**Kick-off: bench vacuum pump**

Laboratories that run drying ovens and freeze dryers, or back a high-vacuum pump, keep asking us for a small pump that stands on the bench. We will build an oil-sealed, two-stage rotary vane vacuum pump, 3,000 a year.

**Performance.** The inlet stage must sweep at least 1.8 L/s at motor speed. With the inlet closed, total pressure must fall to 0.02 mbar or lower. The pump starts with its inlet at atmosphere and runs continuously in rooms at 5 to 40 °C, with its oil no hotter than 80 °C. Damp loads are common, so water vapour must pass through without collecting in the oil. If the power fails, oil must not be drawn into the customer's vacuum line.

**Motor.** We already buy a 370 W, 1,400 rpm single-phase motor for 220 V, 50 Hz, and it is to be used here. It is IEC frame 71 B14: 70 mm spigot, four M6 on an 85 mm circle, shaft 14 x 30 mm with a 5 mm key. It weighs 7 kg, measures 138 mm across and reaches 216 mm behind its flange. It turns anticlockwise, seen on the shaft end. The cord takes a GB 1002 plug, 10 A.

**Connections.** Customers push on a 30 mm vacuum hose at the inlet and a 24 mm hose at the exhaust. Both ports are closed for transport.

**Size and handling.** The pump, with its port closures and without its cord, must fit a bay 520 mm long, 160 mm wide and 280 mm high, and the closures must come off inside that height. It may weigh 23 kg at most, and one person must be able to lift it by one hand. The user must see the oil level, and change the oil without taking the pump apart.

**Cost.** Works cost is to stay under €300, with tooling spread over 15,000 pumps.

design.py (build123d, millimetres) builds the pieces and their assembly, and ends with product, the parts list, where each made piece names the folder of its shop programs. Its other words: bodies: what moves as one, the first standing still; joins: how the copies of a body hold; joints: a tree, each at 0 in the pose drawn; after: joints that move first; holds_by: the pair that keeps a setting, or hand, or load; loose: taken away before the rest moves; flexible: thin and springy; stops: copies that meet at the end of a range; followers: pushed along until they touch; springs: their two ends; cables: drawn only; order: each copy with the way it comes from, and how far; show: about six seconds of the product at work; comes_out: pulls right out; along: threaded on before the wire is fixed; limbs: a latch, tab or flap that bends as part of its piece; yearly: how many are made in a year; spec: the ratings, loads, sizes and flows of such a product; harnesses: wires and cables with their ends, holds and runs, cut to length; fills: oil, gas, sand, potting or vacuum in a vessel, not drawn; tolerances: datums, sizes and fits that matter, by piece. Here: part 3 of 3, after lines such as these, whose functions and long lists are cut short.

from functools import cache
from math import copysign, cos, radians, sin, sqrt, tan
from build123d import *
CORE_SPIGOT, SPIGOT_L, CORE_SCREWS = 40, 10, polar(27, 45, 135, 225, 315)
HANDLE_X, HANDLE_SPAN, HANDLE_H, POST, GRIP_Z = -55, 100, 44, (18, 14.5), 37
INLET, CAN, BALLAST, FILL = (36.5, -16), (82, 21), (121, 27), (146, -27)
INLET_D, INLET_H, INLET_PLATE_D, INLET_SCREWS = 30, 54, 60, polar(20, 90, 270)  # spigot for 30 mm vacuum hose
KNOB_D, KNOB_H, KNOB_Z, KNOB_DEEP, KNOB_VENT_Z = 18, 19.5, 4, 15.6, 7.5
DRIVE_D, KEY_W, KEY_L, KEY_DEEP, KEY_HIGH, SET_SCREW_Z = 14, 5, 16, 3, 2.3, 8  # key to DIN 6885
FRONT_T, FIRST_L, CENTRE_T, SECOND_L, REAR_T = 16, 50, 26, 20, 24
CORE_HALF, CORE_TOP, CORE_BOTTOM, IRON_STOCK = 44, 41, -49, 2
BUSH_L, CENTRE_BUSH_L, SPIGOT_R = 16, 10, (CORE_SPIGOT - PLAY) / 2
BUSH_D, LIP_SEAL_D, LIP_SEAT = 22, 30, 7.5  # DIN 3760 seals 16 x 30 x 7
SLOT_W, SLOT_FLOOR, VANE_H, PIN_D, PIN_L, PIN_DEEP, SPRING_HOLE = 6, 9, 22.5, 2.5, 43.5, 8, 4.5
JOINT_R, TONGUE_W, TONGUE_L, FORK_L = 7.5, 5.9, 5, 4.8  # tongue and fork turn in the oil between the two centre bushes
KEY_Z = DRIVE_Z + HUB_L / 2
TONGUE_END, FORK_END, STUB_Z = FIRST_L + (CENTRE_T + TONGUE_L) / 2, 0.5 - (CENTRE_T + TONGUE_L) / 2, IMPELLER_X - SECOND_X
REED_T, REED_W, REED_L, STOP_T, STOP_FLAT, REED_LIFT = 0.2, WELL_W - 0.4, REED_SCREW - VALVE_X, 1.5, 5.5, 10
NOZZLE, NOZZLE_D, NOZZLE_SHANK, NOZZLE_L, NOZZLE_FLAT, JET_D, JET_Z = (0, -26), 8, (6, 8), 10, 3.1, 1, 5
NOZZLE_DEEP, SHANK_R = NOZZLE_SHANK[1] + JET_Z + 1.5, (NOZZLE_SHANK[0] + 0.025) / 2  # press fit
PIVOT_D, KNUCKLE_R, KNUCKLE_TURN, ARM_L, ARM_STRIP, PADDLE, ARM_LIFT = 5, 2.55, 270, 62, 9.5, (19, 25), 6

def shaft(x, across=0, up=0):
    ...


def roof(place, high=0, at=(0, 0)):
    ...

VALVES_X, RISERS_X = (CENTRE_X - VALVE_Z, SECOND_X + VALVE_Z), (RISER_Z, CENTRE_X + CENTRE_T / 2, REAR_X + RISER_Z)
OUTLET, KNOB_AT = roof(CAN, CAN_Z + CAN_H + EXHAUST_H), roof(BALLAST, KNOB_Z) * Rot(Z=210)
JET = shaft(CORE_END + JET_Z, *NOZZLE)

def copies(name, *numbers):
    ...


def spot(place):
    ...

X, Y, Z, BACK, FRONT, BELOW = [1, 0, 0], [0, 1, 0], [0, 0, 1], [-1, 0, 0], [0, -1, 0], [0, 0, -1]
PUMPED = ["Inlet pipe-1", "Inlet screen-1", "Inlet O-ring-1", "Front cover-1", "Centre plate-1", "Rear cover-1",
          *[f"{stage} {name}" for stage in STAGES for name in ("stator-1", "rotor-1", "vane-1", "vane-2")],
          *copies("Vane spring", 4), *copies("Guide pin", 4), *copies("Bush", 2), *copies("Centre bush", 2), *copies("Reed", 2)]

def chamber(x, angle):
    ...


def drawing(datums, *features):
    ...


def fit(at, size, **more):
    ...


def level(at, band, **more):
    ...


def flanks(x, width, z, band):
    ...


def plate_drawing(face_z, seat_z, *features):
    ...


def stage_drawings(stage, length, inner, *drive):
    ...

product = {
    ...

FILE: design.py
    "tolerances": {
        **stage_drawings("First", FIRST_L, FIRST_L, fit([0, DRIVE_D / 2, KEY_Z], "h7"), *flanks(DRIVE_D / 2 - 2, KEY_W, KEY_Z, 0.015),
                         *flanks(0, TONGUE_W, TONGUE_END - 2, 0.02)),
        **stage_drawings("Second", SECOND_L, 0, *flanks(0, SLOT_W, FORK_END + 2, 0.02)),
        "Front cover": plate_drawing(FRONT_T, FRONT_T / 2, fit([LIP_SEAL_D / 2, 0, -SPIGOT_L / 2], "H8"), fit([SPIGOT_R, 0, -SPIGOT_L / 2], "h8")),
        "Centre plate": plate_drawing(0, CENTRE_BUSH_L / 2, level([0, CORE_TOP - 6, CENTRE_T], 0.02)),
        "Rear cover": plate_drawing(0, REAR_T / 2, fit([LIP_SEAL_D / 2, 0, REAR_T - 3], "H8"), fit([NOZZLE_SHANK[0] / 2, NOZZLE[1], REAR_T - 3], "H7")),
        "Oil nozzle": drawing([[0, -NOZZLE_D / 2 + 0.5, 0]], fit([SHANK_R, 0, -3], [-0.009, 0])),
        "together": [["Front cover", "First stator"], ["Rear cover", "Second stator"]],
    },
    "spec": {
        "volts": 220, "watts": 370, "rpm": 1400, "mbar": 0.013, "range_c": [5, 40], "grams": 20600, "size": [468, None, 253],
        "vacuum": PUMPED,
        "wetted": [*PUMPED, *copies("Reed stop", 2), *copies("Shaft seal", 2), "Baffle-1", "Tank-1", "Tank gasket-1", "Mist mesh-1", "Mist can-1"],
        "meets": ["air", "water vapour", "mineral oil"],
        "mates": [["Inlet pipe-1", "hose spigot 30", spot(roof(INLET, INLET_H)), Z], ["Mist can-1", "hose spigot 24", spot(OUTLET), Z],
                  ["Bracket-1", "PCD 85"], ["Tank-1", "M16x1.5"], ["Tank-1", "M12x1.5"]],
        "loads": [{"on": "Handle-1", "newtons": 210, "way": Z, "at": spot(roof((HANDLE_X, 0), GRIP_Z))}, {"joint": "shaft", "newton_metres": 2.5}],
        "flows": [
            {"of": "air", "in": spot(roof(INLET, INLET_H - 3)), "out": chamber(INLET[0], 200), "bore": 2},
            {"of": "air", "in": chamber(INLET[0], 330), "out": chamber(VALVES_X[1], 200), "bore": 2},
            {"of": "air", "in": chamber(VALVES_X[1], 330), "out": spot(OUTLET * Pos(Z=-3)),
             "open": {"exhaust reed": REED_LIFT}, "shut": {"exhaust reed": 0}},
            {"of": "air", "in": spot(KNOB_AT * Pos(0, 7, KNOB_VENT_Z)), "out": chamber(VALVES_X[1], 330),
             "open": {"ballast": 540, "check valve": 1}, "shut": {"ballast": 0, "check valve": 1}},
            *[{"of": "mineral oil", "in": spot(JET * Pos(-8, NOZZLE_FLAT)), "out": spot(shaft(x, *NOZZLE)),
               "open": {"oil valve": ARM_LIFT}, "shut": {"oil valve": 0}} for x in RISERS_X],
        ],
    },
}
